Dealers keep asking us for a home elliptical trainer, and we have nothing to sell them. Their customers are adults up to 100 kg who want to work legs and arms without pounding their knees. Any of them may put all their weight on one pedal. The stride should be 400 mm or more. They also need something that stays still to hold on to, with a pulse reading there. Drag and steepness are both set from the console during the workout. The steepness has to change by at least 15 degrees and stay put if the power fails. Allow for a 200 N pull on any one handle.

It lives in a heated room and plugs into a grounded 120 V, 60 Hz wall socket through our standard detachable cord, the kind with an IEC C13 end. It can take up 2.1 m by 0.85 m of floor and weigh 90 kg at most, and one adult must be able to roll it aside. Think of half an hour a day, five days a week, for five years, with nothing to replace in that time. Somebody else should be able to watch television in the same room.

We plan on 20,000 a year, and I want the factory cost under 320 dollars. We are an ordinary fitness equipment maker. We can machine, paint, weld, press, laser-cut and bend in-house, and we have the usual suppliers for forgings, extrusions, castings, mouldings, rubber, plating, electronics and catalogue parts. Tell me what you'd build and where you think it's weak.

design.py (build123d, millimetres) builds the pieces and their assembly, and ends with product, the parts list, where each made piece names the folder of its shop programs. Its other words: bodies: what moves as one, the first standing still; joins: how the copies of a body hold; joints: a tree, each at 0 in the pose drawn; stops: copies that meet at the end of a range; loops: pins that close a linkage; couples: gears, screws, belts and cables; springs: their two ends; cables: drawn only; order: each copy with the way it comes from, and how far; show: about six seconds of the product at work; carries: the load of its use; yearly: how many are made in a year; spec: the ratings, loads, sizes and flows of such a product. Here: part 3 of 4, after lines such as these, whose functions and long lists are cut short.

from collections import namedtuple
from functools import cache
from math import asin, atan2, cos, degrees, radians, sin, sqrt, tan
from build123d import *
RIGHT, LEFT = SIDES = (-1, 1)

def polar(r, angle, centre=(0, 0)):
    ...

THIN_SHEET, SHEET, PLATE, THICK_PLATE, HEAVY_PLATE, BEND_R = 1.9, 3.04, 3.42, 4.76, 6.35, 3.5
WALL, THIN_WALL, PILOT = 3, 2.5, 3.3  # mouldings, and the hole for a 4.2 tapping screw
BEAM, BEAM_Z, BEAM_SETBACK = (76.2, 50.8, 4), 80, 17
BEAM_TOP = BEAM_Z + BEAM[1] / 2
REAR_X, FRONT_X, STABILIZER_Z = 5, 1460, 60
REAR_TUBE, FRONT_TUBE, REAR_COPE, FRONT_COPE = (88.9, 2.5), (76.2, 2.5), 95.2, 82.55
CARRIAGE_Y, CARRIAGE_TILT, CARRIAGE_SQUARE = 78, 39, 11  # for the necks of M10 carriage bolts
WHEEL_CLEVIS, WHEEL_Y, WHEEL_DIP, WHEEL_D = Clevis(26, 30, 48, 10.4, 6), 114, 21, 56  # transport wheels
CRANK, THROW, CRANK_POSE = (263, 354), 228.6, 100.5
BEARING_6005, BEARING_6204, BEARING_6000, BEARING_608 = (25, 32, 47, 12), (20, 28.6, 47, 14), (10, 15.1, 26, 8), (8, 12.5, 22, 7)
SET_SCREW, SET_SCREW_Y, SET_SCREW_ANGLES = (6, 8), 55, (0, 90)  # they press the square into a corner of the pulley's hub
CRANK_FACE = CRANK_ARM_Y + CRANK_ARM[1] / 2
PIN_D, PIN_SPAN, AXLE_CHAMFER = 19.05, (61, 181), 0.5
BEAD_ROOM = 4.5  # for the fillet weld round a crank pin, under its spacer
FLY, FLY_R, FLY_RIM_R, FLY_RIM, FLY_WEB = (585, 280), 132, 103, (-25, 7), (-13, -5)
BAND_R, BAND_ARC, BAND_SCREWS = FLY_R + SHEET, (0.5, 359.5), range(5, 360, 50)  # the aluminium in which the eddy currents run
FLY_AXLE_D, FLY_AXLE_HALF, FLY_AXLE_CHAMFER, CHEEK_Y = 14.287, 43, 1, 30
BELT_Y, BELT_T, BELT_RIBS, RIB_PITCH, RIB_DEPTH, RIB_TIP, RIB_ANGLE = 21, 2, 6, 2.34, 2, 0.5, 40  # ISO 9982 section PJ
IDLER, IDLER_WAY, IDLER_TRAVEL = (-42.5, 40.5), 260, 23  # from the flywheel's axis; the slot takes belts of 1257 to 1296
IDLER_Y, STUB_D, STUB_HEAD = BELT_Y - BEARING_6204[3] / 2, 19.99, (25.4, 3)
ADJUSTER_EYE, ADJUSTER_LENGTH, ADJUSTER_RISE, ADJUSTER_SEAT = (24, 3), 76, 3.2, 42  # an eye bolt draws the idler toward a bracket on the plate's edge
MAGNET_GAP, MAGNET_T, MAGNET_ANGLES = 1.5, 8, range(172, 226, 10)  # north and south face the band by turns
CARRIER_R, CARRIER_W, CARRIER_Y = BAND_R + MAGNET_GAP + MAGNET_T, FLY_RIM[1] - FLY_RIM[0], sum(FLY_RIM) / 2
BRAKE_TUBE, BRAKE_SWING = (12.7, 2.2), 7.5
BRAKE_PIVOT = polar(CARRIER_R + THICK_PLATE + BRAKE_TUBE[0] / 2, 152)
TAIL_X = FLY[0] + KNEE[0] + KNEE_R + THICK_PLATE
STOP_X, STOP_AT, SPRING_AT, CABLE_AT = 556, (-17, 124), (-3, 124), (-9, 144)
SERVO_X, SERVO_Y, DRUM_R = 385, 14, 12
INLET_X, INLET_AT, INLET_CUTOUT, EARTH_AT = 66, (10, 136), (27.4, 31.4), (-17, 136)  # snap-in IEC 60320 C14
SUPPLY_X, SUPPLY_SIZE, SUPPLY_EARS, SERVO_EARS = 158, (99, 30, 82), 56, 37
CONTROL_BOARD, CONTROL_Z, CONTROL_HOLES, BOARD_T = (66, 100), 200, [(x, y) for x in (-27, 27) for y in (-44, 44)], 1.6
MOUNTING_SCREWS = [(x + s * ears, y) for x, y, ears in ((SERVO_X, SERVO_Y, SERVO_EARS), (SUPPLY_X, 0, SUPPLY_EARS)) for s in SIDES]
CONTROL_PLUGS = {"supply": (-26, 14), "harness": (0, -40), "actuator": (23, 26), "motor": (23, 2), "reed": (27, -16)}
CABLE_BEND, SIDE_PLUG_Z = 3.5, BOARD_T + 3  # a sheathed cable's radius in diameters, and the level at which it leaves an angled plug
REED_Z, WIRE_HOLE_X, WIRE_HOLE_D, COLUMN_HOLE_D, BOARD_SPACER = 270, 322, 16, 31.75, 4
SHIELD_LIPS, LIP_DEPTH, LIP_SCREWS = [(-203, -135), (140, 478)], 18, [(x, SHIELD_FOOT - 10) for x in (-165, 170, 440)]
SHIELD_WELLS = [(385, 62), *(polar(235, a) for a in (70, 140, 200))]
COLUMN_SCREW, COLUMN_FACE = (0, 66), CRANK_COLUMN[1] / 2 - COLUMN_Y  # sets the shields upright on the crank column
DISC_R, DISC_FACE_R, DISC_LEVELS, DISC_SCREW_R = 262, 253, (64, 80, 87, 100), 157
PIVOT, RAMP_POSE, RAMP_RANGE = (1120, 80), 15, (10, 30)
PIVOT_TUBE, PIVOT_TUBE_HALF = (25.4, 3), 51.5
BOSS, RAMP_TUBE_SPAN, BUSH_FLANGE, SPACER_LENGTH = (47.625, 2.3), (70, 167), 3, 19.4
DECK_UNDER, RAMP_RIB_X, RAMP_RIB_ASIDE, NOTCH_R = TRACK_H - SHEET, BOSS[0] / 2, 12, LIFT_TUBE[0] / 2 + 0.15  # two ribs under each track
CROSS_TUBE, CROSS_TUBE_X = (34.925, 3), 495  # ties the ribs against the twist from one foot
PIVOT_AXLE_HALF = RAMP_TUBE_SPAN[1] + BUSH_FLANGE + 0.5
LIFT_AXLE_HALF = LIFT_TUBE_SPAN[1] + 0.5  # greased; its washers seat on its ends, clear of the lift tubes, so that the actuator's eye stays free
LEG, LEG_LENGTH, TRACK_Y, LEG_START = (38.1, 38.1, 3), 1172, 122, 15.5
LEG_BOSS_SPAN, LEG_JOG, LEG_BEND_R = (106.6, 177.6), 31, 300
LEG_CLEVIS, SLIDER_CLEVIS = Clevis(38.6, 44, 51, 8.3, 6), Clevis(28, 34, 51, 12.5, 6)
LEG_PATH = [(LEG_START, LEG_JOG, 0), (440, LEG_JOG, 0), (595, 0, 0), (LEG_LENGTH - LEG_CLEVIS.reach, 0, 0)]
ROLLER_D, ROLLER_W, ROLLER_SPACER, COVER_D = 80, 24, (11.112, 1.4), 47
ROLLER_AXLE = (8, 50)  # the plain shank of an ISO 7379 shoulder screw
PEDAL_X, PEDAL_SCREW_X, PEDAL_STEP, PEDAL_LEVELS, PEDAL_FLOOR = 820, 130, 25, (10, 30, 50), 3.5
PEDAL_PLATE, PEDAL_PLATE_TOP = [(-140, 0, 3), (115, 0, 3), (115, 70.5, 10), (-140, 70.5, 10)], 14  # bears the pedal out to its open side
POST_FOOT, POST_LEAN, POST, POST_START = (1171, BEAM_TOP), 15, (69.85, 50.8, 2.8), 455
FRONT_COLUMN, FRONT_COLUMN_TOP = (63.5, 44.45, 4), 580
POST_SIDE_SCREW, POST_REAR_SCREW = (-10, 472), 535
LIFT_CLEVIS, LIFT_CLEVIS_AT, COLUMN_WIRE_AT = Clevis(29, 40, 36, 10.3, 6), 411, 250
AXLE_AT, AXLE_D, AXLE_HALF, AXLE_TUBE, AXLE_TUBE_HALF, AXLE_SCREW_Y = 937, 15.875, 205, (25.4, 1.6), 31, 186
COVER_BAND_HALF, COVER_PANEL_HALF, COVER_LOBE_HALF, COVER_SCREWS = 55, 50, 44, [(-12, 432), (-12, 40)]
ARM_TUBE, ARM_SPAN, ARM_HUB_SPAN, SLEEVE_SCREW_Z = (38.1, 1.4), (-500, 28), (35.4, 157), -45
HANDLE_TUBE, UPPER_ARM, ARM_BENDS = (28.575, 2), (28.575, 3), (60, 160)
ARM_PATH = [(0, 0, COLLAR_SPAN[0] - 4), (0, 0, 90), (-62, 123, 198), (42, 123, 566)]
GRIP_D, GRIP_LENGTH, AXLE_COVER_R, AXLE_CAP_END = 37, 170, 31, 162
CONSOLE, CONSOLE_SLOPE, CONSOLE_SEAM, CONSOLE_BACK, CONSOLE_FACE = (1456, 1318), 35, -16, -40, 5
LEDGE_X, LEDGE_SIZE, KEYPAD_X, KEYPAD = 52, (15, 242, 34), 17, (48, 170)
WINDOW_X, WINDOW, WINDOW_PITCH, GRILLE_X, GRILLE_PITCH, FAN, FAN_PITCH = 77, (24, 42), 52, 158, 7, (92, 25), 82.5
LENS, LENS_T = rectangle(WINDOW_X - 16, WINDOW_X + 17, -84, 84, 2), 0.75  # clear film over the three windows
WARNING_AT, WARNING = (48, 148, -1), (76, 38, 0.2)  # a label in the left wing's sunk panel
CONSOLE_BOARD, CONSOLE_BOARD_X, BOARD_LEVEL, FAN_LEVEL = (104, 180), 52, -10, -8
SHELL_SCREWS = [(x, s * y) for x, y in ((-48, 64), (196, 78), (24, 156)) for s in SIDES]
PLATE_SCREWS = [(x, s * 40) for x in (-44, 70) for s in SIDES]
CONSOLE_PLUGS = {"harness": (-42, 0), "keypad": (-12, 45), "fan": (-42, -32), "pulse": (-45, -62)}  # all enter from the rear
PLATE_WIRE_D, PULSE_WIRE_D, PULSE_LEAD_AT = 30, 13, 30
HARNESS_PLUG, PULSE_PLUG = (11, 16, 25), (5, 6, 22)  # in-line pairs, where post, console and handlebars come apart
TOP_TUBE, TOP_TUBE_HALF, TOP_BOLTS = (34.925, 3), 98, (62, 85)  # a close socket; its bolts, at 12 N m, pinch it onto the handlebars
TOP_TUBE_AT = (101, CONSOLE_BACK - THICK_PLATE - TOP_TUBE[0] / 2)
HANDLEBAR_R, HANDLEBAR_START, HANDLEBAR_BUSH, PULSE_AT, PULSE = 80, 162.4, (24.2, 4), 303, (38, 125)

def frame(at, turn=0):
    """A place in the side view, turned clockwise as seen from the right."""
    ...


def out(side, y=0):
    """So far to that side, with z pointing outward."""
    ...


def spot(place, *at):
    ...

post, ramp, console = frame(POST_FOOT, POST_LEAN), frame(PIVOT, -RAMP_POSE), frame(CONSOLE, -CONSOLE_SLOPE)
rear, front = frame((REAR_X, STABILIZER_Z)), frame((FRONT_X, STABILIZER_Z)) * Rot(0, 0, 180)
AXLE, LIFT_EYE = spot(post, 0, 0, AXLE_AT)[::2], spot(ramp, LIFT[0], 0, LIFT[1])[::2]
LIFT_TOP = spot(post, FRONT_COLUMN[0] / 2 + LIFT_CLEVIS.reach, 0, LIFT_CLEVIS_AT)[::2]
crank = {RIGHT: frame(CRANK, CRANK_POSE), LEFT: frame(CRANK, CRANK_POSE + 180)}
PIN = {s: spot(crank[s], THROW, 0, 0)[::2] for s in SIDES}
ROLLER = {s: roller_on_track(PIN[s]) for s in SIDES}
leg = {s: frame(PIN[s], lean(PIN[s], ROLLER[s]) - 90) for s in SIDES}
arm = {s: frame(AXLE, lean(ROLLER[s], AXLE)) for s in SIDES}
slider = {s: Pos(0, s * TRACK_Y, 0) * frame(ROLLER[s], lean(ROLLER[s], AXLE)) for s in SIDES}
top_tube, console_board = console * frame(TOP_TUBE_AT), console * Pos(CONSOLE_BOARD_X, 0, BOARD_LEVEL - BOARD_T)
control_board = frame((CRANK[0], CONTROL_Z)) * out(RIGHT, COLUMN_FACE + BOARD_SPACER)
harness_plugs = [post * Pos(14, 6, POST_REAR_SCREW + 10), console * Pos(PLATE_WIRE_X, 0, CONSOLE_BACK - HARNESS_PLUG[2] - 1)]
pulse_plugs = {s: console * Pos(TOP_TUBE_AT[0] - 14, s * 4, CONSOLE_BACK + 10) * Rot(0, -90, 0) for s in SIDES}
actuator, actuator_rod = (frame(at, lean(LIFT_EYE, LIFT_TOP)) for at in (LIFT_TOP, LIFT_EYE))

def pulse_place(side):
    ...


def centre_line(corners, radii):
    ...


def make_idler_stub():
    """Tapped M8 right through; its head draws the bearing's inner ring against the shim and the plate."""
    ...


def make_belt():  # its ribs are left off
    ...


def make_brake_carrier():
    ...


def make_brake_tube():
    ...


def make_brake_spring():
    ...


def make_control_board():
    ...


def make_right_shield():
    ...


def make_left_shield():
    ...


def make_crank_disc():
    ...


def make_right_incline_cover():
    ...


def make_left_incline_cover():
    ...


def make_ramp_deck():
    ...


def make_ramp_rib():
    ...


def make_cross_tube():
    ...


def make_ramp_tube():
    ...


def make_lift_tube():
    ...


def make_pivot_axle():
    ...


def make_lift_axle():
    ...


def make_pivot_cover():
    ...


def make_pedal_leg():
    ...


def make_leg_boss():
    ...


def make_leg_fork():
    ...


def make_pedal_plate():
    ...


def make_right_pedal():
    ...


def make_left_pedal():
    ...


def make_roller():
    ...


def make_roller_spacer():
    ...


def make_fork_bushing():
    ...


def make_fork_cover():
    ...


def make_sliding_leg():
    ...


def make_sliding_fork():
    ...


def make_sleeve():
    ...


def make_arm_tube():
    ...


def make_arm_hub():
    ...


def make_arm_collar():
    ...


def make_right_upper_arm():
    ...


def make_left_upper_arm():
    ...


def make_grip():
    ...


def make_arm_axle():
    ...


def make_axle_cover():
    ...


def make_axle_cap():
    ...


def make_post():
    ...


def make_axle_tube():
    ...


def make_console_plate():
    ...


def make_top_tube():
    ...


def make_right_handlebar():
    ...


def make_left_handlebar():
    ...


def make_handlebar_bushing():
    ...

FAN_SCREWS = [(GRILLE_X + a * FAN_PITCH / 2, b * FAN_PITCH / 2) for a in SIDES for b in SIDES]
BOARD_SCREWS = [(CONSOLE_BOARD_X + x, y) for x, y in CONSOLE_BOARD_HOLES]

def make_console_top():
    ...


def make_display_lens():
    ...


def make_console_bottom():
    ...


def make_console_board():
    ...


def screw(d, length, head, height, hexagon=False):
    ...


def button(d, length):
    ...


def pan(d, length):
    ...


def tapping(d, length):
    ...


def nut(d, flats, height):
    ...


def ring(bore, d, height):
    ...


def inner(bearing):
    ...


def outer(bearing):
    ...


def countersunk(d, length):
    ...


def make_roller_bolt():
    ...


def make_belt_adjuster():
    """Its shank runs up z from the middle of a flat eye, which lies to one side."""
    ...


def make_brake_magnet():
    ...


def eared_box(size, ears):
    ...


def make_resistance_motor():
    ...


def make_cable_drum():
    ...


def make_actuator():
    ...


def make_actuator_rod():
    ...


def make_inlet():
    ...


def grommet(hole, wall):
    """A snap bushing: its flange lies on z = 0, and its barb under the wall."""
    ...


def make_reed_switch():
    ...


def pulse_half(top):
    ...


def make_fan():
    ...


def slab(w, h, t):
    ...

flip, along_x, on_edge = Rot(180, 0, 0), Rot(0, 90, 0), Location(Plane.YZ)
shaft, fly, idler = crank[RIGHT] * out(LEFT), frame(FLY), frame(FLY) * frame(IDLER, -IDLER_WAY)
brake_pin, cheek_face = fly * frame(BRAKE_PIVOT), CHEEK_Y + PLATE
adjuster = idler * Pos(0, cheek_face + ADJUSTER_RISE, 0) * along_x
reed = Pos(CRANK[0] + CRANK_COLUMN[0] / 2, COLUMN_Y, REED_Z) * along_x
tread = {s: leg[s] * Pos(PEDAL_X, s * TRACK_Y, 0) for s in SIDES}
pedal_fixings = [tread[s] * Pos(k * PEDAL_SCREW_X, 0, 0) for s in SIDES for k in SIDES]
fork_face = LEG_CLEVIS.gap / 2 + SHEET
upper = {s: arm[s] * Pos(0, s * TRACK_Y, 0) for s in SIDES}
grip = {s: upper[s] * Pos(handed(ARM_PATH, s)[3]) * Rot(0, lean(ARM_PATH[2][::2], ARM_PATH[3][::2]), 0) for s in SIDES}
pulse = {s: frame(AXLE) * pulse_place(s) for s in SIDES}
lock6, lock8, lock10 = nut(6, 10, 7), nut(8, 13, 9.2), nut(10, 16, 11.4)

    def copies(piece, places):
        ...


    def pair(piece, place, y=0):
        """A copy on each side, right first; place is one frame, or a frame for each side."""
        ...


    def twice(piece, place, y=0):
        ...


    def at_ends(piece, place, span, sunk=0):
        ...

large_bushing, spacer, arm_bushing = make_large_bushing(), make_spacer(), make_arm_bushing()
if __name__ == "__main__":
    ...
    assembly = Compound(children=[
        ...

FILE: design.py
        fly * out(RIGHT, -BELT_Y) * make_belt(),  # Belt-1
        idler * out(LEFT) * make_idler_stub(),  # Idler stub-1

        idler * out(LEFT, IDLER_Y) * inner(BEARING_6204),  # Idler bearing inner-1

        idler * out(LEFT, IDLER_Y) * outer(BEARING_6204),  # Idler bearing outer-1
        idler * out(LEFT, CHEEK_Y - 2) * ring(20.1, 28, 2),  # Idler shim-1
        adjuster * make_belt_adjuster(),  # Belt adjuster-1
        adjuster * Pos(0, 0, ADJUSTER_SEAT + SHEET) * Rot(0, 0, 30) * lock6,  # Adjuster nut-1
        idler * out(LEFT, cheek_face + ADJUSTER_EYE[1]) * screw(8, 16, 13, 5.3, True),  # Idler bolt-1

        fly * out(RIGHT, -CARRIER_Y) * make_brake_carrier(),  # Brake carrier-1
        brake_pin * out(LEFT) * make_brake_tube(),  # Brake tube-1
        *copies(make_brake_magnet(), [fly * out(RIGHT, -CARRIER_Y) * Rot(0, 0, a) for a in MAGNET_ANGLES]),  # Brake magnet
        brake_pin * out(RIGHT, cheek_face) * screw(8, 80, 13, 5.3, True),  # Brake bolt-1
        brake_pin * out(LEFT, cheek_face) * lock8,  # Brake nut-1
        Pos(TAIL_X + 4, *STOP_AT) * Rot(0, -90, 0) * screw(6, 70, 10, 4, True),  # Stop bolt-1
        *copies(nut(6, 10, 5.2), [Pos(x, *STOP_AT) * along_x for x in (STOP_X - 5.2, STOP_X + SHEET)]),  # Stop nut
        Pos(TAIL_X, *SPRING_AT) * along_x * make_brake_spring(),  # Brake spring-1
        Pos(SERVO_X, SERVO_Y, BEAM_TOP) * make_resistance_motor(),  # Resistance motor-1
        frame((SERVO_X, CABLE_AT[1] - DRUM_R)) * out(LEFT, CABLE_AT[0]) * make_cable_drum(),  # Cable drum-1
        Pos(SUPPLY_X, 0, BEAM_TOP) * eared_box(SUPPLY_SIZE, SUPPLY_EARS),  # Power supply-1
        *copies(pan(4, 10), [Pos(*at, BEAM_TOP + 2) for at in MOUNTING_SCREWS]),  # Mounting screw
        Pos(INLET_X, 0, 0) * on_edge * make_inlet(),  # Inlet-1
        Pos(INLET_X, *EARTH_AT) * Rot(0, -90, 0) * pan(4, 10),  # Earth screw-1
        Pos(INLET_X + THIN_SHEET, *EARTH_AT) * along_x * ring(4.3, 8, 0.5),  # Earth washer-1
        Pos(INLET_X + THIN_SHEET + 0.5, *EARTH_AT) * along_x * nut(4, 7, 5),  # Earth nut-1
        *copies(ring(3.2, 6, BOARD_SPACER), [control_board * Pos(*at, -BOARD_SPACER) for at in CONTROL_HOLES]),  # Board spacer
        control_board * make_control_board(),  # Control board-1
        *copies(pan(3, 10), [control_board * Pos(*at, BOARD_T) for at in CONTROL_HOLES]),  # Control board screw
        Pos(WIRE_HOLE_X, 0, BEAM_TOP) * grommet(WIRE_HOLE_D, BEAM[2]),  # Beam grommet-1
        post * Pos(FRONT_COLUMN[0] / 2, 0, COLUMN_WIRE_AT) * along_x * grommet(WIRE_HOLE_D, FRONT_COLUMN[2]),  # Column grommet-1
        reed * make_reed_switch(),  # Reed switch-1
        reed * Pos(0, 0, 3) * pan(3, 8),  # Reed screw-1

        frame(CRANK) * out(RIGHT) * make_right_shield(),  # Right shield-1
        frame(CRANK) * out(LEFT) * make_left_shield(),  # Left shield-1
        *copies(tapping(4.2, 16), [frame(CRANK) * out(RIGHT, WALL + 0.1) * Pos(*at) for at in SHIELD_WELLS]),  # Shield screw
        *copies(pan(4, 10), [frame(CRANK) * frame(at) * out(s, BEAM[0] / 2 + WALL) for s in SIDES for at in LIP_SCREWS]),  # Lip screw
        frame(CRANK) * frame(COLUMN_SCREW) * out(RIGHT, COLUMN_FACE + WALL) * pan(4, 10),  # Column screw-1
        *pair(make_crank_disc(), crank),  # Crank disc
        *copies(pan(5, 10), [crank[s] * out(s, CRANK_FACE + WALL) * Pos(k * DISC_SCREW_R, 0) for s in SIDES for k in SIDES]),  # Disc screw
        post * out(RIGHT) * make_right_incline_cover(),  # Right incline cover-1
        post * out(LEFT) * make_left_incline_cover(),  # Left incline cover-1
        *copies(pan(4, 10), [post * frame(at) * out(s, FRONT_COLUMN[1] / 2 + THIN_WALL) for s in SIDES for at in COVER_SCREWS]),  # Cover screw

        ramp * make_ramp_deck(),  # Ramp deck-1
        *copies(make_ramp_rib(), [ramp * out(RIGHT, -s * (TRACK_Y + k * RAMP_RIB_ASIDE) - HEAVY_PLATE / 2) for s in SIDES for k in SIDES]),  # Ramp rib
        ramp * frame((CROSS_TUBE_X, DECK_UNDER - CROSS_TUBE[0] / 2)) * out(LEFT) * make_cross_tube(),  # Cross tube-1
        *pair(make_ramp_tube(), ramp),  # Ramp tube
        *pair(make_lift_tube(), frame(LIFT_EYE)),  # Lift tube
        *at_ends(large_bushing, dict.fromkeys(SIDES, ramp), RAMP_TUBE_SPAN, BUSH_FLANGE),  # Large bushing
        *pair(spacer, ramp, PIVOT_TUBE_HALF + 0.1 + SPACER_LENGTH - BEAD_ROOM),  # Spacer
        ramp * out(LEFT) * make_pivot_axle(),  # Pivot axle-1
        *pair(make_pivot_cover(), ramp, PIVOT_AXLE_HALF),  # Pivot cover
        *pair(ring(6.4, 18, 1.6), ramp, PIVOT_AXLE_HALF + THIN_WALL),  # Pivot washer
        *pair(button(6, 16), ramp, PIVOT_AXLE_HALF + THIN_WALL + 1.6),  # Pivot screw
        actuator_rod * out(LEFT) * make_lift_axle(),  # Lift axle-1
        *pair(ring(6.4, 18, 1.6), actuator_rod, LIFT_AXLE_HALF),  # Lift washer
        *pair(button(6, 16), actuator_rod, LIFT_AXLE_HALF + 1.6),  # Lift screw
        actuator * make_actuator(),  # Actuator-1
        actuator_rod * make_actuator_rod(),  # Actuator rod-1
        actuator * out(RIGHT, LIFT_CLEVIS.gap / 2 + SHEET) * button(10, 50),  # Actuator bolt-1
        actuator * out(LEFT, LIFT_CLEVIS.gap / 2 + SHEET) * lock10,  # Actuator nut-1

        *copies(make_pedal_leg(), [leg[s] * Pos(0, s * TRACK_Y, 0) * Rot(90 - 90 * s, 0, 0) for s in SIDES]),  # Pedal leg
        *pair(make_leg_boss(), leg),  # Leg boss
        *copies(make_leg_fork(), [leg[s] * Pos(LEG_PATH[-1][0], s * TRACK_Y, 0) * along_x for s in SIDES]),  # Leg fork
        *copies(make_pedal_plate(), [tread[s] * Pos(0, s * LEG[0] / 2, PEDAL_PLATE_TOP - THICK_PLATE * (s == LEFT)) * Rot(90 - 90 * s, 0, 0) for s in SIDES]),  # Pedal plate
        *at_ends(large_bushing, leg, LEG_BOSS_SPAN, BUSH_FLANGE),  # Large bushing
        *pair(spacer, leg, CRANK_FACE + 0.1 + SPACER_LENGTH),  # Spacer
        *pair(ring(8.4, 24, 2), leg, PIN_SPAN[1]),  # Pin washer
        *pair(button(8, 20), leg, PIN_SPAN[1] + 2),  # Pin screw
        tread[RIGHT] * make_right_pedal(),  # Right pedal-1
        tread[LEFT] * make_left_pedal(),  # Left pedal-1
        *copies(countersunk(6, 55), [place * Pos(0, 0, PEDAL_LEVELS[1] - 0.03) for place in pedal_fixings]),  # Pedal screw
        *pair(make_roller(), slider),  # Roller
        *pair(make_roller_spacer(), slider),  # Roller spacer
        *twice(inner(BEARING_608), slider, ROLLER_W / 2 - BEARING_608[3]),  # Roller bearing inner
        *twice(outer(BEARING_608), slider, ROLLER_W / 2 - BEARING_608[3]),  # Roller bearing outer
        *twice(make_fork_bushing(), slider),  # Fork bushing
        *twice(make_fork_cover(), slider, fork_face),  # Fork cover
        *pair(make_roller_bolt(), slider, ROLLER_AXLE[1] / 2),  # Roller bolt
        *copies(ring(6.4, 18, 1.6), [slider[s] * out(-s, ROLLER_AXLE[1] / 2) for s in SIDES]),  # Roller washer
        *copies(lock6, [slider[s] * out(-s, ROLLER_AXLE[1] / 2 + 1.6) for s in SIDES]),  # Roller nut

        *copies(make_sliding_leg(), slider.values()),  # Sliding leg
        *copies(make_sliding_fork(), [slider[s] * Pos(0, 0, SLIDER_CLEVIS.reach) * flip for s in SIDES]),  # Sliding fork
        *copies(make_arm_tube(), upper.values()),  # Arm tube
        *copies(make_sleeve(), upper.values()),  # Sleeve
        *copies(tapping(4.2, 9.5), [upper[s] * Pos(-ARM_TUBE[0] / 2, 0, SLEEVE_SCREW_Z) * Rot(0, -90, 0) for s in SIDES]),  # Sleeve screw
        *pair(make_arm_hub(), arm),  # Arm hub
        *copies(make_arm_collar(), upper.values()),  # Arm collar
        upper[RIGHT] * make_right_upper_arm(),  # Right upper arm-1
        upper[LEFT] * make_left_upper_arm(),  # Left upper arm-1
        *copies(make_grip(), grip.values()),  # Grip
        *at_ends(arm_bushing, arm, ARM_HUB_SPAN),  # Arm bushing
        *pair(arm_bushing, frame(AXLE), AXLE_TUBE_HALF),  # Arm bushing
        *copies(make_axle_cover(), [upper[s] * out(-s) for s in SIDES]),  # Axle cover
        *pair(make_axle_cap(), upper),  # Axle cap
        frame(AXLE) * out(LEFT) * make_arm_axle(),  # Arm axle-1

        post * make_post(),  # Post-1
        frame(AXLE) * out(LEFT) * make_axle_tube(),  # Axle tube-1
        console * Pos(0, 0, CONSOLE_BACK - THICK_PLATE) * make_console_plate(),  # Console plate-1
        top_tube * out(LEFT) * make_top_tube(),  # Top tube-1
        console * Pos(TOP_TUBE_AT[0], 0, CONSOLE_BACK) * grommet(PULSE_WIRE_D, THICK_PLATE),  # Plate grommet-1
        *pair(button(10, 16), post * frame(POST_SIDE_SCREW), POST[1] / 2),  # Post screw
        post * Pos(-POST[0] / 2, 0, POST_REAR_SCREW) * Rot(0, -90, 0) * button(10, 16),  # Post screw-3
        frame(AXLE) * make_right_handlebar(),  # Right handlebar-1
        frame(AXLE) * make_left_handlebar(),  # Left handlebar-1
        *pair(make_handlebar_bushing(), frame(AXLE)),  # Handlebar bushing
        *copies(button(8, 20), [frame(AXLE) * Pos(HANDLE_TUBE[0] / 2, s * AXLE_SCREW_Y, 0) * along_x for s in SIDES]),  # Axle screw
        *copies(button(8, 45), [top_tube * Pos(-TOP_TUBE[0] / 2, s * y, 0) * Rot(0, -90, 0) for s in SIDES for y in TOP_BOLTS]),  # Handlebar bolt
        *copies(lock8, [top_tube * Pos(TOP_TUBE[0] / 2, s * y, 0) * along_x for s in SIDES for y in TOP_BOLTS]),  # Handlebar nut
        *copies(pulse_half(True), pulse.values()),  # Pulse sensor top
        *copies(pulse_half(False), [pulse[s] * flip for s in SIDES]),  # Pulse sensor bottom
        *copies(tapping(3.5, 25), [pulse[s] * flip * Pos(0, 0, PULSE[0] / 2 - 2.5) for s in SIDES]),  # Pulse screw

        console * make_console_top(),  # Console top-1
        console * make_console_bottom(),  # Console bottom-1
        console_board * make_console_board(),  # Console board-1
        *copies(slab(WINDOW[0] + 4, WINDOW[1] + 4, 12.3), [console * Pos(WINDOW_X, k * WINDOW_PITCH, BOARD_LEVEL) for k in (-1, 0, 1)]),  # Display
        console * Pos(0, 0, CONSOLE_FACE - LENS_T) * make_display_lens(),  # Display lens-1

        *copies(slab(*HARNESS_PLUG), harness_plugs),  # Harness plug
        *copies(slab(*PULSE_PLUG), pulse_plugs.values()),  # Pulse plug
        console * Pos(KEYPAD_X, 0, CONSOLE_FACE - 0.6) * slab(*KEYPAD, 0.8),  # Keypad-1
        console * Pos(*WARNING_AT) * slab(*WARNING),  # Warning label-1
        console * Pos(GRILLE_X, 0, FAN_LEVEL) * make_fan(),  # Fan-1
        *copies(tapping(3.5, 32), [console * Pos(*at, FAN_LEVEL - FAN[1]) * flip for at in FAN_SCREWS]),  # Fan screw
        *copies(tapping(2.9, 9.5), [console * Pos(*at, BOARD_LEVEL - BOARD_T) * flip for at in BOARD_SCREWS]),  # Console board screw
        *copies(tapping(3.5, 13), [console * Pos(*at, CONSOLE_SEAM - THIN_WALL) * flip for at in SHELL_SCREWS]),  # Shell screw
        *copies(tapping(4.2, 16), [console * Pos(*at, CONSOLE_BACK - THICK_PLATE) * flip for at in PLATE_SCREWS]),  # Console screw
    ])


def named(piece, *numbers):
    return [f"{piece}-{n}" for n in numbers]


def own(side, *pieces, each=1):
    """That side's copies of pieces which both sides have."""
    first = 1 if side == RIGHT else each + 1
    return [name for piece in pieces for name in named(piece, *range(first, first + each))]


def every(count, *pieces):
    return [name for piece in pieces for name in named(piece, *range(1, count + 1))]


def way(place, *direction):
    return tuple(Vector(spot(place, *direction)) - Vector(spot(place, 0, 0, 0)))


def put(names, direction, travel, **more):
    return {"put": names if isinstance(names, list) else [names], "from": direction, "travel": travel, **more}


def group(name, first, *steps):
    return {"group": name, "steps": [{"put": [first]}, *steps]}


def from_both(piece, travel, each=1):
    return [put(own(s, piece, each=each), ASIDE[s], travel) for s in SIDES]


def hinge(name, on, moves, at, y=0, **more):
    return {"name": name, "type": "hinge", "on": on, "moves": moves, "at": (at[0], y, at[1]), "axis": (0, 1, 0), **more}


def made(material, finish, *names):
    return {name: {"folder": name.lower().replace(" ", "_"), "material": material, "finish": finish} for name in names}


def bought(part, *names, **more):
    return {name: {"bought": part, **more} for name in names}


def thread(male, d, pitch, z0, z1):
    return {"male": male, "d": d, "pitch": pitch, "from": (0, 0, z0), "to": (0, 0, z1)}


def wire(d, *corners, ends=("frame", "frame"), ease=12, finish="black rubber"):
    """Straight runs that ease round the corners."""
    through = []
    for k, (a, b) in enumerate(zip(map(Vector, corners), map(Vector, corners[1:])), 2):
        along, back = (b - a).normalized(), min(ease, (b - a).length / 2.5)
        through += [["frame", tuple(at), tuple(along)] for at in (a + along * back * (k > 2), b - along * back * (k < len(corners)))]
    through[0][0], through[-1][0] = ends
    return {"d": d, "finish": finish, "through": through}

def sheathed(d, *corners, riding=()):
    """Straight runs and true arcs; the last of its points ride on the bodies listed."""
    runs = centre_line(corners, [CABLE_BEND * d] * (len(corners) - 2)).order_edges()
    marks = [(run, t) for run in runs for t in ((0,) if run.geom_type == GeomType.LINE else (0, 0.5))] + [(runs[-1], 1)]
    on = ["frame"] * (len(marks) - len(riding)) + list(riding)
    return {"d": d, "finish": "black rubber", "through": [[body, tuple(run @ t), tuple(run % t)] for body, (run, t) in zip(on, marks)]}


def from_angled(plug, ahead=0, down=0):
    x, y = CONTROL_PLUGS[plug]
    return [spot(control_board, *at, SIDE_PLUG_Z) for at in ((x, y), (x + ahead, y - down))]


def from_control(plug):
    return [spot(control_board, *CONTROL_PLUGS[plug], BOARD_T + z) for z in (1, 15)]


def to_console(plug, aside=0):
    """Up behind the board's edge and forward into the plug."""
    (x, y), behind = CONSOLE_PLUGS[plug], -CONSOLE_BOARD[0] / 2 - 14
    return [spot(console_board, *at) for at in ((behind, y + aside, -12), (behind, y + aside, BOARD_T + 2), (x, y + aside, BOARD_T + 2))]


def through_beam(y):
    """Down through the grommet, over the pivot tube, and to the foot of the front column."""
    return [(WIRE_HOLE_X, y, BEAM_TOP + 25), (WIRE_HOLE_X, y, BEAM_Z), (PIVOT[0] - 60, y, BEAM_Z + 17), spot(post, 0, y, -9)]


HAND, ASIDE = {RIGHT: "right", LEFT: "left"}, {s: (0, s, 0) for s in SIDES}
ABOVE, BELOW, AHEAD, BEHIND = (0, 0, 1), (0, 0, -1), (1, 0, 0), (-1, 0, 0)
UP_POST, OVER_CONSOLE, UNDER_CONSOLE = way(post, *ABOVE), way(console, *ABOVE), way(console, *BELOW)
PAINT, GREY, BLACK = "dark grey paint", "#b9bcc0 plastic", "black plastic"
IDLER_AT, BRAKE_AT = spot(frame(FLY), IDLER[0], 0, IDLER[1])[::2], spot(frame(FLY), BRAKE_PIVOT[0], 0, BRAKE_PIVOT[1])[::2]
DRUM_AT, WHEEL_AT = (SERVO_X, CABLE_AT[1] - DRUM_R), polar(FRONT_TUBE[0] / 2 + WHEEL_CLEVIS.reach, -WHEEL_DIP, (FRONT_X, STABILIZER_Z))
DRUM_TURN = round(BRAKE_SWING * (BRAKE_AT[1] - CABLE_AT[1]) / DRUM_R)

pieces = {
    **made("mild steel S235", PAINT, "Beam", "Rear saddle", "Front saddle", "Crank column", "Bearing tube", "Front column", "Pivot tube",
           "Flywheel plate", "Brake bracket", "Inlet bracket", "Lift bracket", "Rear stabilizer", "Front stabilizer", "Wheel bracket",
           "Column gusset", "Adjuster bracket", "Pulley flange", "Cross tube", "Ramp tube", "Lift tube", "Pedal leg",
           "Leg boss", "Leg fork", "Pedal plate", "Arm hub", "Arm collar", "Post", "Axle tube", "Console plate", "Top tube", "Right handlebar", "Left handlebar"),
    **made("structural steel S355", PAINT, "Ramp deck", "Ramp rib", "Crank arm", "Crank hub", "Pulley hub", "Crank pin", "Arm tube", "Right upper arm", "Left upper arm"),
    **made("structural steel S355", "chrome", "Sliding leg"), **made("mild steel S235", "chrome", "Sliding fork"),
    **made("mild steel S235", "zinc steel", "Brake carrier", "Brake tube", "Roller spacer", "Idler stub"),
    **made("steel C45", "zinc steel", "Flywheel axle", "Pivot axle", "Arm axle"),
    **made("alloy steel 42CrMo4", "blackened steel", "Crankshaft", "Lift axle"),
    **made("aluminium 1050-H14", "aluminium", "Brake band"),
    **made("cast iron", "cast iron", "Flywheel"),
    **made("spring steel", "spring steel", "Brake spring"),
    **made("PA6-GF30", BLACK, "Pulley"),
    **made("PA6", BLACK, "Sleeve", "Handlebar bushing"),
    **made("acetal (POM)", BLACK, "Roller", "Large bushing", "Spacer", "Arm bushing", "Fork bushing"),
    **made("PP", BLACK, "Rear cap", "Front cap", "Transport wheel", "Right pedal", "Left pedal"),
    **made("ABS V0", GREY, "Right shield", "Left shield"),
    **made("ABS", GREY, "Crank disc", "Right incline cover", "Left incline cover", "Console top", "Console bottom"),
    **made("ABS", BLACK, "Pivot cover", "Fork cover", "Axle cover", "Axle cap"),
    **made("PC", "clear", "Display lens"),
    **made("rubber NBR", "black rubber", "Grip"),
    **made("FR4", "green plastic", "Control board", "Console board"),
    **bought("BEARING 6005", "Crank bearing inner", "Crank bearing outer"),
    **bought("BEARING 6000", "Flywheel bearing inner", "Flywheel bearing outer"),
    **bought("BEARING 6204", "Idler bearing inner", "Idler bearing outer"),
    **bought("BEARING 608", "Roller bearing inner", "Roller bearing outer"),
    **bought("carriage bolt M10x105", "Rear carriage bolt", material="steel", finish="zinc steel", threads=[thread(True, 10, 1.5, -105, -75)]),
    **bought("carriage bolt M10x95", "Front carriage bolt", material="steel", finish="zinc steel", threads=[thread(True, 10, 1.5, -95, -65)]),
    **{name: {"bought": f"DIN 929 weld nut M{d}", "material": "mild steel S235", "finish": PAINT, "threads": [thread(False, d, pitch, 0, height)]}
       for name, d, pitch, height in (("Disc nut", 5, 0.8, 4), ("Foot nut", 8, 1.25, 6.5), ("Post nut", 10, 1.5, 8))},
    **bought("levelling foot 30, stem M8 with locking patch", "Levelling foot", material="steel", finish=BLACK, grams=25, threads=[thread(True, 8, 1.25, 10, 36)]),
    **bought("ISO7040 M10", "Saddle nut", "Wheel nut", "Actuator nut"),
    **bought("ISO7040 M8", "Brake nut", "Handlebar nut"),
    **bought("ISO7040 M6", "Roller nut", "Pulley nut", "Adjuster nut"), **bought("ISO10511 M4", "Earth nut"),
    **bought("ISO4032 M10 with locking patch", "Flywheel nut"), **bought("ISO4032 M6", "Stop nut"),
    **bought("ISO7045 M4x10", "Earth screw", "Mounting screw", "Lip screw", "Column screw", "Cover screw", "Cap screw"), **bought("ISO7045 M3x8", "Reed screw"),
    **bought("ISO7045 M5x10 with locking patch", "Disc screw"), **bought("ISO10642 M3x8 stainless, with locking patch", "Band screw"),
    **bought("ISO7380 M10x16 with locking patch", "Post screw"), **bought("ISO7380 M8x20 with locking patch", "Crank screw", "Pin screw", "Axle screw"),
    **bought("ISO7380 M6x16 with locking patch", "Pivot screw", "Lift screw"), **bought("ISO4017 M8x16 with locking patch", "Idler bolt"),
    **bought("ISO7380 M6x20", "Pulley bolt"), **bought("ISO10642 M6x55 fully threaded, with locking patch", "Pedal screw"), **bought("ISO4017 M6x70", "Stop bolt"),
    **bought("ISO7380 M8x45", "Handlebar bolt"),
    **bought("ISO 7379 shoulder screw 8 x 50, M6, class 12.9", "Roller bolt", material="steel", finish="blackened steel",
             threads=[thread(True, 6, 1, -ROLLER_AXLE[1], -ROLLER_AXLE[1] - 11)]),
    **bought("banjo adjuster bolt M6 x 76 with a flat eye 8.4", "Belt adjuster", material="steel", finish="zinc steel", threads=[thread(True, 6, 1, 16, ADJUSTER_LENGTH)]),

    # These three bolts are pins in shear; their lock nuts are run down only until the play is gone.
    **bought("ISO7380 M10x45", "Wheel bolt"), **bought("ISO7380 M10x50", "Actuator bolt"),
    **bought("ISO4017 M8x80", "Brake bolt"),

    **bought("TAPPING 4.2x16", "Shield screw", "Console screw"), **bought("TAPPING 4.2x9.5", "Sleeve screw"),
    **bought("TAPPING 3.5x13", "Shell screw"), **bought("TAPPING 3.5x25", "Pulse screw"), **bought("TAPPING 3.5x32", "Fan screw"),
    **bought("ISO7045 M3x10", "Control board screw"), **bought("TAPPING 2.9x9.5", "Console board screw"),
    **bought("ISO4026 M6x8 with locking patch", "Pulley set screw"),
    **bought("DIN 471 circlip 25 x 1.2", "Crank circlip", material="spring steel", finish="blackened steel", flexible=True),
    **bought("DIN 7349 washer 8.4 x 21 x 4", "Crank washer", material="steel", finish="zinc steel"),
    **bought("ISO 7093 washer 6.4 x 18 x 1.6", "Pivot washer", "Lift washer", "Pulley washer", "Roller washer", material="steel", finish="zinc steel"),
    **bought("ISO 7093 washer 8.4 x 24 x 2", "Pin washer", material="steel", finish="zinc steel"),
    **bought("shim washer 10 x 14 x 1.5", "Flywheel washer", material="steel", finish="zinc steel"),
    **bought("DIN 988 support washer 20 x 28 x 2", "Idler shim", material="steel", finish="zinc steel"),
    **bought("DIN 6798 serrated washer 4.3 x 8 x 0.5", "Earth washer", material="steel", finish="zinc steel"),  # bites through the paint
    **bought("nylon spacer 3.2 x 6 x 4", "Board spacer", material="PA6", finish="white plastic"),
    **{name: {"bought": f"snap bushing for a {hole} hole in {wall} sheet", "material": "PA6", "finish": BLACK}
       for name, hole, wall in (("Beam grommet", WIRE_HOLE_D, BEAM[2]), ("Column grommet", WIRE_HOLE_D, FRONT_COLUMN[2]), ("Plate grommet", PULSE_WIRE_D, 4.8))},
    **bought("MAGNET 10x5", "Sensor magnet"),
    **bought("ferrite segment magnet 28 x 22 x 8", "Brake magnet", material="ferrite", finish="dark grey plastic", grams=24),
    **bought("ribbed belt 6 PJ 1270", "Belt", material="rubber", finish="black rubber"),
    **bought("resistance gear motor 24 V 3 W, worm drive, with potentiometer and cable drum", "Resistance motor", "Cable drum", material="PA6-GF30", finish=BLACK),
    **bought("screw actuator 24 V 40 W, 6000 N, stroke 95, with self-locking screw, limit switches and pulse sensor", "Actuator", "Actuator rod", material="steel", finish="zinc steel", grams=800),
    **bought("enclosed power supply 120 V to 24 V 60 W", "Power supply", finish="aluminium", grams=240),
    **bought("snap-in mains inlet IEC 60320 C14 with 2 A fuse", "Inlet", material="PA6", finish=BLACK, grams=20),
    **bought("reed switch in a flanged housing", "Reed switch", material="PA6", finish=BLACK, grams=6),
    **bought("hand pulse sensor, palm half", "Pulse sensor top", material="ABS", finish="stainless steel", grams=35),
    **bought("hand pulse sensor, finger half", "Pulse sensor bottom", material="ABS", finish=BLACK, grams=35),
    **bought("LED display module 46 x 28, 5 V, two-wire", "Display", finish="#20140f plastic", grams=14),
    **bought("in-line plug and socket, 10 ways at 3.0", "Harness plug", material="PA6", finish=BLACK, grams=5),
    **bought("in-line plug and socket, 2 ways at 2.5", "Pulse plug", material="PA6", finish=BLACK, grams=1),
    **bought("self-adhesive membrane keypad, 16 keys, tail with an 8-way 2.54 socket", "Keypad", material="PET", finish="dark grey plastic", grams=9),
    **bought("self-adhesive label 76 x 38: wait until the pedals stand still before stepping off", "Warning label", material="PET", finish="#f0a01e plastic", grams=1),
    **bought("fan 92 x 25, 5 V 1.2 W", "Fan", material="PBT-GF30", finish=BLACK, grams=90),
}

bodies = {  # the ramp's two axles and the four spacers are free to turn in their places
    "frame": [],
    "crank": [*every(1, "Crankshaft", "Pulley", "Pulley flange", "Pulley hub", "Sensor magnet", "Crank circlip"), *named("Spacer", 3, 4), *every(2, "Crank hub", "Pulley set screw"),
              *every(4, "Disc screw", "Disc nut", "Pulley bolt", "Pulley washer", "Pulley nut"),
              *every(2, "Crank bearing inner", "Crank arm", "Crank pin", "Crank washer", "Crank screw", "Crank disc", "Pin washer", "Pin screw")],
    "flywheel": ["Flywheel-1", "Brake band-1", *every(len(BAND_SCREWS), "Band screw"), *every(2, "Flywheel bearing outer")],
    "idler": ["Idler bearing outer-1"],
    "brake": ["Brake carrier-1", "Brake tube-1", *every(len(MAGNET_ANGLES), "Brake magnet")],
    "drum": ["Cable drum-1"],
    "ramp": ["Ramp deck-1", "Cross tube-1", "Lift axle-1", *every(2, "Ramp tube", "Lift tube", "Lift washer", "Lift screw"), *every(4, "Ramp rib", "Large bushing")],
    "actuator": ["Actuator-1"],
    "rod": ["Actuator rod-1"],
}
joints = [  # the idler in its slot, the stop bolt, the feet and the pedals in their three places are set with a tool and locked; they are no joints here
    hinge("crank", "frame", "crank", CRANK, after={"ramp": 0}),
    hinge("flywheel", "frame", "flywheel", FLY),
    hinge("idler", "frame", "idler", IDLER_AT, BELT_Y),
    hinge("resistance", "frame", "drum", DRUM_AT, CABLE_AT[0], range=(-DRUM_TURN, 0), holds_by=["Cable drum-1", "Resistance motor-1"]),
    hinge("brake", "frame", "brake", BRAKE_AT),
    hinge("ramp", "frame", "ramp", PIVOT, range=(RAMP_POSE - RAMP_RANGE[1], RAMP_POSE - RAMP_RANGE[0]), holds_by=["Actuator rod-1", "Actuator-1"]),
    hinge("actuator", "frame", "actuator", LIFT_TOP),
    {"name": "rod", "type": "slide", "on": "actuator", "moves": "rod", "at": (LIFT_TOP[0], 0, LIFT_TOP[1]),
     "axis": way(actuator, *BELOW), "holds_by": ["Actuator rod-1", "Actuator-1"]},
]
loops = [{"between": ["rod", "ramp"], "at": (LIFT_EYE[0], 0, LIFT_EYE[1]), "axis": (0, 1, 0)}]

FRAME_WELDS = ["Rear saddle-1", "Front saddle-1", "Pivot tube-1", "Crank column-1", "Front column-1", "Brake bracket-1", "Inlet bracket-1", *every(2, "Flywheel plate", "Column gusset")]
welds = [*((name, "Beam-1") for name in FRAME_WELDS), ("Bearing tube-1", "Crank column-1"), ("Lift bracket-1", "Front column-1"),
         ("Brake tube-1", "Brake carrier-1"), ("Axle tube-1", "Post-1"), ("Console plate-1", "Post-1"), ("Top tube-1", "Console plate-1"),
         ("Pulley flange-1", "Pulley hub-1"), ("Adjuster bracket-1", "Flywheel plate-2"), *((name, "Cross tube-1") for name in named("Ramp rib", 1, 3)),
         *((name, "Ramp deck-1") for name in every(4, "Ramp rib") + every(2, "Ramp tube", "Lift tube")),
         *((name, "Rear stabilizer-1") for name in every(2, "Foot nut")), *((name, "Front stabilizer-1") for name in every(2, "Wheel bracket")),
         *((name, "Front column-1") for name in every(2, "Column gusset") + every(3, "Post nut"))]  # MIG; post and disc nuts are projection-welded over a mandrel
# The plastic bushings, and the bearings in the acetal rollers, are also shut in, within 0.5, between shoulders, flanges and washers.
pressed = [*((name, host) for piece, host in (("Crank bearing outer", "Bearing tube-1"), ("Crank bearing inner", "Crankshaft-1"), ("Flywheel bearing outer", "Flywheel-1"))
             for name in every(2, piece)), *((name, "Axle tube-1") for name in named("Arm bushing", 5, 6)),
           *((name, "Crankshaft-1") for name in every(2, "Crank hub"))]  # tapers, drawn tight by the crank screws
glued = [("Sensor magnet-1", "Pulley-1"), *((name, "Console top-1") for name in every(1, "Keypad", "Display lens", "Warning label")),
         *((name, "Brake carrier-1") for name in every(len(MAGNET_ANGLES), "Brake magnet"))]
snapped = [("Inlet-1", "Inlet bracket-1"), ("Beam grommet-1", "Beam-1"), ("Column grommet-1", "Front column-1"), ("Plate grommet-1", "Console plate-1"),
           ("Crank circlip-1", "Crankshaft-1")]
limb_steps = []

for s in SIDES:
    hand, y, outward, inward = HAND[s], s * TRACK_Y, ASIDE[s], ASIDE[-s]
    one = {piece: own(s, piece)[0] for piece in pieces}
    pedal_copy, upper_arm = f"{hand.title()} pedal-1", f"{hand.title()} upper arm-1"
    leg_bushings = named("Large bushing", *((5, 6) if s == RIGHT else (7, 8)))
    up_arm, up_leg, along_leg = way(arm[s], *ABOVE), way(leg[s], *ABOVE), way(leg[s], *AHEAD)
    beside_ridge = [(0, -s * 12, 0), way(ramp, 500, 0, 0)]
    bodies |= {
        f"{hand} leg": [*own(s, "Pedal leg", "Leg boss", "Leg fork", "Pedal plate", "Roller spacer", "Roller bolt", "Roller washer", "Roller nut"), pedal_copy, *leg_bushings,
                        *own(s, "Pedal screw", "Roller bearing inner", "Fork bushing", "Fork cover", each=2)],
        f"{hand} roller": [one["Roller"], *own(s, "Roller bearing outer", each=2)],
        f"{hand} arm": [*own(s, "Arm tube", "Sleeve", "Sleeve screw", "Arm hub", "Arm collar", "Grip", "Axle cover", "Axle cap"), upper_arm, *own(s, "Arm bushing", each=2)],
        f"{hand} slider": own(s, "Sliding leg", "Sliding fork"),
        f"{hand} wheel": own(s, "Transport wheel"),
    }
    joints += [hinge(f"{hand} leg", "crank", f"{hand} leg", PIN[s], y),
               {"name": f"{hand} roller", "type": "turn-slide", "on": "ramp", "moves": f"{hand} roller", "at": (ROLLER[s][0], y, ROLLER[s][1]),
                "axis": way(ramp, *AHEAD), "about": (0, 1, 0), "lifts_off": True},
               hinge(f"{hand} arm", "frame", f"{hand} arm", AXLE, y), hinge(f"{hand} wheel", "frame", f"{hand} wheel", WHEEL_AT, s * WHEEL_Y),
               {"name": f"{hand} slider", "type": "slide", "on": f"{hand} arm", "moves": f"{hand} slider", "at": (AXLE[0], y, AXLE[1]), "axis": up_arm}]
    roller_pin = {"at": (ROLLER[s][0], y, ROLLER[s][1]), "axis": (0, 1, 0)}
    loops += [{"between": [f"{hand} {body}", f"{hand} leg"], **roller_pin} for body in ("slider", "roller")]
    welds += [*((one[a], one[b]) for a, b in (("Crank hub", "Crank arm"), ("Crank pin", "Crank arm"), ("Sliding fork", "Sliding leg"), ("Arm hub", "Arm tube"),
                                              ("Arm collar", "Arm tube"))),
              *((rib, one[host]) for rib in own(s, "Ramp rib", each=2) for host in ("Ramp tube", "Lift tube")),
              *((name, one["Pedal leg"]) for name in own(s, "Leg boss", "Leg fork", "Pedal plate")),
              (upper_arm, one["Arm collar"]), *((name, one["Crank arm"]) for name in own(s, "Disc nut", each=2))]
    pressed += [(name, one[host]) for names, host in ((leg_bushings, "Leg boss"), (own(s, "Large bushing", each=2), "Ramp tube"),
                (own(s, "Arm bushing", each=2), "Arm hub"), (own(s, "Roller bearing outer", each=2), "Roller")) for name in names]
    glued += [(one["Grip"], upper_arm)]
    rings = list(zip(own(s, "Roller bearing inner", each=2), own(s, "Roller bearing outer", each=2)))
    fork_bushings, fork_covers, arm_bushings = (own(s, piece, each=2) for piece in ("Fork bushing", "Fork cover", "Arm bushing"))
    limb_steps += [
        group(f"{hand} leg", one["Pedal leg"], put(one["Leg boss"], way(leg[s], *BEHIND), 40), put(one["Leg fork"], along_leg, 20), put(one["Pedal plate"], outward, 20),
              put(leg_bushings[0], outward, 30), put(leg_bushings[1], inward, 30), put(pedal_copy, up_leg, 30), put(own(s, "Pedal screw", each=2), up_leg, 60)),
        put(f"Spacer-{3 if s == RIGHT else 4}", outward, 110), put(f"@{hand} leg", outward, 180), put(one["Pin washer"], outward, 10), put(one["Pin screw"], outward, 30),
        group(f"{hand} roller", one["Roller"], put(list(rings[0]), outward, 15), put(one["Roller spacer"], inward, 25), put(list(rings[1]), inward, 15)),
        group(f"{hand} slider", one["Sliding leg"], put(one["Sliding fork"], way(arm[s], *BELOW), 20),
              *({"put": [name], "path": [(0, k * s * 9, 0), way(arm[s], 0, 0, -40)]} for name, k in zip(fork_bushings, (-1, 1))),
              put(f"@{hand} roller", way(arm[s], *BELOW), 70)),
        group(f"{hand} handle", upper_arm, put(one["Arm collar"], way(arm[s], *BELOW), 60)),
        group(f"{hand} arm", one["Arm tube"], put(f"@{hand} handle", up_arm, 60), put(one["Arm hub"], inward, 130),
              put(one["Sleeve"], way(arm[s], *BELOW), 490), put(one["Sleeve screw"], way(arm[s], *BEHIND), 15), put(one["Axle cover"], inward, 100),
              put(arm_bushings[0], outward, 25), put(arm_bushings[1], inward, 25),
              put(one["Grip"], way(arm[s], *(Vector(ARM_PATH[3]) - Vector(ARM_PATH[2])).normalized()), GRIP_LENGTH + 10),
              put(f"@{hand} slider", way(arm[s], *BELOW), 280)),
        {"put": [f"@{hand} arm"], "path": [way(leg[s], 48, 0, 64), (0, s * 200, 0)]}, put(fork_covers[0], outward, 15), {"put": [fork_covers[1]], "path": beside_ridge},
        put(one["Roller bolt"], outward, 70), *({"put": [name], "path": beside_ridge} for name in own(s, "Roller washer", "Roller nut")),
    ]


def bearing(piece, n):
    return [f"{piece} bearing inner-{n}", f"{piece} bearing outer-{n}"]

def stabilizer_steps(end, place, first):
    """Caps go on first; the tube is then laid in its saddle and bolted."""
    tilted, numbers, name = place * Rot(0, CARRIAGE_TILT, 0), (first, first + 1), end.lower()
    extras = [put(own(s, "Foot nut"), ASIDE[s], 30) for s in SIDES] if end == "Rear" else [put(every(2, "Wheel bracket"), way(frame((0, 0), WHEEL_DIP), *AHEAD), 20)]
    return [group(name, f"{end} stabilizer-1", *extras, *from_both(f"{end} cap", 110), put(named("Cap screw", *numbers), BELOW, 20)),
            put(f"@{name}", way(place * Rot(0, -14, 0), *BEHIND), 100), put(every(2, f"{end} carriage bolt"), way(tilted, *BEHIND), 115),
            put(named("Saddle nut", *numbers), way(tilted, *AHEAD), 15)]


order = [
    {"put": ["Beam-1"]}, put("Rear saddle-1", BEHIND, 60), put("Front saddle-1", AHEAD, 60), put("Pivot tube-1", ASIDE[LEFT], 100),
    # Column and bearing tube are welded and bored on their own, and then go on the beam.
    group("column", "Crank column-1", put("Bearing tube-1", ASIDE[LEFT], 100)), put("@column", ABOVE, 20),
    put("Front column-1", ABOVE, 20), put("Lift bracket-1", way(post, *AHEAD), 20),
    *from_both("Column gusset", 20), put(every(3, "Post nut"), UP_POST, 130),
    put(["Brake bracket-1", "Inlet bracket-1"], ABOVE, 20), put(every(2, "Flywheel plate"), ABOVE, 20), put("Adjuster bracket-1", ASIDE[LEFT], 20),
    *stabilizer_steps("Rear", rear, 1), put(every(2, "Levelling foot"), BELOW, 40), *stabilizer_steps("Front", front, 3),
    put(every(2, "Transport wheel"), AHEAD, 60), *from_both("Wheel bolt", 50), *(put(own(s, "Wheel nut"), ASIDE[-s], 15) for s in SIDES),

    put(bearing("Crank", 1), ASIDE[RIGHT], 20), put("Crankshaft-1", ASIDE[LEFT], 140), put(bearing("Crank", 2), ASIDE[LEFT], 70), put("Crank circlip-1", ASIDE[RIGHT], 30),
    put("Beam grommet-1", ABOVE, 15), put("Column grommet-1", way(post, *AHEAD), 15),
    put(["Resistance motor-1", "Cable drum-1"], ABOVE, 20), put("Power supply-1", ABOVE, 20), put(every(4, "Mounting screw"), ABOVE, 20),
    put("Inlet-1", BEHIND, 35), put("Earth screw-1", BEHIND, 20), put("Earth washer-1", AHEAD, 12), put("Earth nut-1", AHEAD, 12),
    put("Reed switch-1", AHEAD, 20), put("Reed screw-1", AHEAD, 20),
    put(every(4, "Board spacer"), ASIDE[RIGHT], 10), put("Control board-1", ASIDE[RIGHT], 20), put(every(4, "Control board screw"), ASIDE[RIGHT], 20),
    group("stop", "Stop bolt-1", put("Stop nut-1", AHEAD, 25)), put("@stop", BEHIND, 30), put("Stop nut-2", AHEAD, 25),
    group("flywheel", "Flywheel-1", put("Brake band-1", ASIDE[RIGHT], 50), *(put(f"Band screw-{n}", way(frame(FLY, a), *AHEAD), 15) for n, a in enumerate(BAND_SCREWS, 1)),
          put(bearing("Flywheel", 1), ASIDE[RIGHT], 15), put("Flywheel axle-1", ASIDE[LEFT], 80), put(bearing("Flywheel", 2), ASIDE[LEFT], 30), *from_both("Flywheel washer", 20),
          put("Belt-1", ASIDE[LEFT], 40)),
    # The endless belt hangs on the flywheel's hub; its other end goes over the crankshaft, and the flywheel swings down into its slots.
    put("@flywheel", ASIDE[LEFT], 140, turn={"at": (CRANK[0], 0, CRANK[1]), "axis": (0, 1, 0), "angle": -50}), *from_both("Flywheel nut", 15),
    group("brake", "Brake carrier-1", put("Brake tube-1", BEHIND, 20), put(every(len(MAGNET_ANGLES), "Brake magnet"), AHEAD, 30)),
    {"put": ["@brake"], "path": [(-40, 0, 0), (0, -80, 0)]}, put("Brake bolt-1", ASIDE[RIGHT], 90), put("Brake nut-1", ASIDE[LEFT], 20),
    {"put": ["Brake spring-1"], "path": [(0, 0, 12), (-20, 0, 0), (0, 60, 0)]},
    group("pulley", "Pulley hub-1", put("Pulley flange-1", ASIDE[LEFT], 25), put("Pulley-1", ASIDE[RIGHT], 15), put(every(4, "Pulley bolt"), ASIDE[LEFT], 25),
          *(put(every(4, piece), ASIDE[RIGHT], 15) for piece in ("Pulley washer", "Pulley nut")), put("Sensor magnet-1", ASIDE[RIGHT], 10)),
    put("@pulley", ASIDE[LEFT], 80), *(put(f"Pulley set screw-{n}", way(crank[RIGHT] * out(LEFT), *polar(1, a), 0), 12) for n, a in enumerate(SET_SCREW_ANGLES, 1)),

    group("idler", "Idler stub-1", put(bearing("Idler", 1), ASIDE[LEFT], 25), put("Idler shim-1", ASIDE[LEFT], 10)),
    {"put": ["@idler"], "path": [(0, -3.2, 0), way(frame(FLY, -IDLER_WAY), -130, 0, 0)]}, put("Belt adjuster-1", way(frame(FLY, -IDLER_WAY), *BEHIND), 40),
    put("Idler bolt-1", ASIDE[LEFT], 25), put("Adjuster nut-1", way(frame(FLY, -IDLER_WAY), *AHEAD), 35),
    put("Left shield-1", ASIDE[LEFT], 100), put("Right shield-1", ASIDE[RIGHT], 100),
    put(every(len(SHIELD_WELLS), "Shield screw"), ASIDE[RIGHT], 80), *from_both("Lip screw", 30, len(LIP_SCREWS)), put("Column screw-1", ASIDE[RIGHT], 40),
    *(step for s in SIDES for step in (group(f"{HAND[s]} crank", *own(s, "Crank arm"),
                                             *(put(name, way(crank[s], k, 0, 0), 110) for name, k in zip(own(s, "Disc nut", each=2), (-1, 1))),
                                             put(own(s, "Crank hub"), ASIDE[s], 30), put(own(s, "Crank pin"), ASIDE[s], 30)),
                                       put(f"@{HAND[s]} crank", ASIDE[s], 40))),
    *from_both("Crank washer", 15), *from_both("Crank screw", 30), *from_both("Crank disc", 130), *from_both("Disc screw", 30, 2),

    put(["Actuator-1", "Actuator rod-1"], AHEAD, 60), put("Actuator bolt-1", ASIDE[RIGHT], 60), put("Actuator nut-1", ASIDE[LEFT], 20),
    *(put(f"{HAND[s].title()} incline cover-1", ASIDE[s], 70) for s in SIDES), *from_both("Cover screw", 50, 2),
    group("ramp", "Ramp deck-1", put(every(2, "Ramp tube"), way(ramp, *BEHIND), 20), put(every(2, "Lift tube"), way(ramp, *BELOW), 40), put(every(4, "Ramp rib"), way(ramp, *BELOW), 40),
          put("Cross tube-1", way(ramp, *BELOW), 50),
          *(put(name, ASIDE[k * s], 30) for s in SIDES for name, k in zip(own(s, "Large bushing", each=2), (1, -1)))),
    *from_both("Spacer", 20), {"put": ["@ramp"], "path": [way(ramp, 0, 0, -14), way(ramp, 500, 0, 0)]},
    put("Pivot axle-1", ASIDE[RIGHT], 350), *from_both("Pivot cover", 10), *from_both("Pivot washer", 10), *from_both("Pivot screw", 25),
    put("Lift axle-1", ASIDE[RIGHT], 340), *from_both("Lift washer", 20), *from_both("Lift screw", 25),

    group("post", "Post-1", put("Axle tube-1", ASIDE[LEFT], 70), put("Console plate-1", OVER_CONSOLE, 20), put("Top tube-1", UNDER_CONSOLE, 20),
          put("Plate grommet-1", OVER_CONSOLE, 20), put("Arm bushing-5", ASIDE[RIGHT], 25), put("Arm bushing-6", ASIDE[LEFT], 25)),
    put("Harness plug-1", UP_POST, 50), put("@post", UP_POST, 140), *from_both("Post screw", 25), put("Post screw-3", way(post, *BEHIND), 25),
    *limb_steps, put("Arm axle-1", ASIDE[RIGHT], 420), *from_both("Axle cap", 90), *from_both("Handlebar bushing", 50),
    *(put(f"{HAND[s].title()} handlebar-1", ASIDE[s], 80) for s in SIDES), put(every(2, "Axle screw"), AHEAD, 30),
    put(every(4, "Handlebar bolt"), way(console, *BEHIND), 50), put(every(4, "Handlebar nut"), way(console, *AHEAD), 15),
    *(put(own(s, piece), way(pulse_place(s), *side), 35) for s in SIDES for piece, side in (("Pulse sensor top", ABOVE), ("Pulse sensor bottom", BELOW), ("Pulse screw", BELOW))),

    group("board", "Console board-1", put(every(3, "Display"), OVER_CONSOLE, 15)),
    group("console", "Console top-1", put(every(1, "Keypad", "Display lens", "Warning label"), OVER_CONSOLE, 40), put("@board", UNDER_CONSOLE, 70), put(every(4, "Console board screw"), UNDER_CONSOLE, 20),
          put("Fan-1", UNDER_CONSOLE, 70), put(every(4, "Fan screw"), UNDER_CONSOLE, 40), put("Console bottom-1", UNDER_CONSOLE, 70),
          put(every(len(SHELL_SCREWS), "Shell screw"), UNDER_CONSOLE, 40)),
    # The console's leads are plugged in first, and the plugs pass into its back as it is lowered.
    put(["Harness plug-2", *every(2, "Pulse plug")], OVER_CONSOLE, 40), put("@console", OVER_CONSOLE, 60), put(every(4, "Console screw"), UNDER_CONSOLE, 20),
]

INLET_PIN = {k: (INLET_X + 26, INLET_AT[0] + 7 * k, INLET_AT[1] + 2 - 4 * abs(k)) for k in (-1, 0, 1)}
SUPPLY_ENDS, TERMINAL_Z = {s: SUPPLY_X + s * SUPPLY_SIZE[0] / 2 for s in SIDES}, BEAM_TOP + 65
cables = [  # a cable of several cores is drawn as one, and the boards' plugs, terminals and ties are left off
    wire(1.5, (SERVO_X, *CABLE_AT), (TAIL_X - THICK_PLATE, *CABLE_AT), ends=("drum", "brake"), finish="steel"),  # it winds on the drum, and a nipple sits behind the tail
    *(wire(2.4, INLET_PIN[k], Vector(INLET_PIN[k]) + (7, 0, 0), (INLET_X + 33, 7 * k, TERMINAL_Z), (SUPPLY_ENDS[-1], 7 * k, TERMINAL_Z), finish=colour)
      for k, colour in ((-1, "black plastic"), (1, "white plastic"), (0, "green plastic"))),  # live, neutral, and the supply's earth
    wire(2.4, INLET_PIN[0], Vector(INLET_PIN[0]) + (12, 0, 0), (INLET_X + 38, *EARTH_AT), (INLET_X + 10, *EARTH_AT), finish="green plastic"),  # the frame's earth
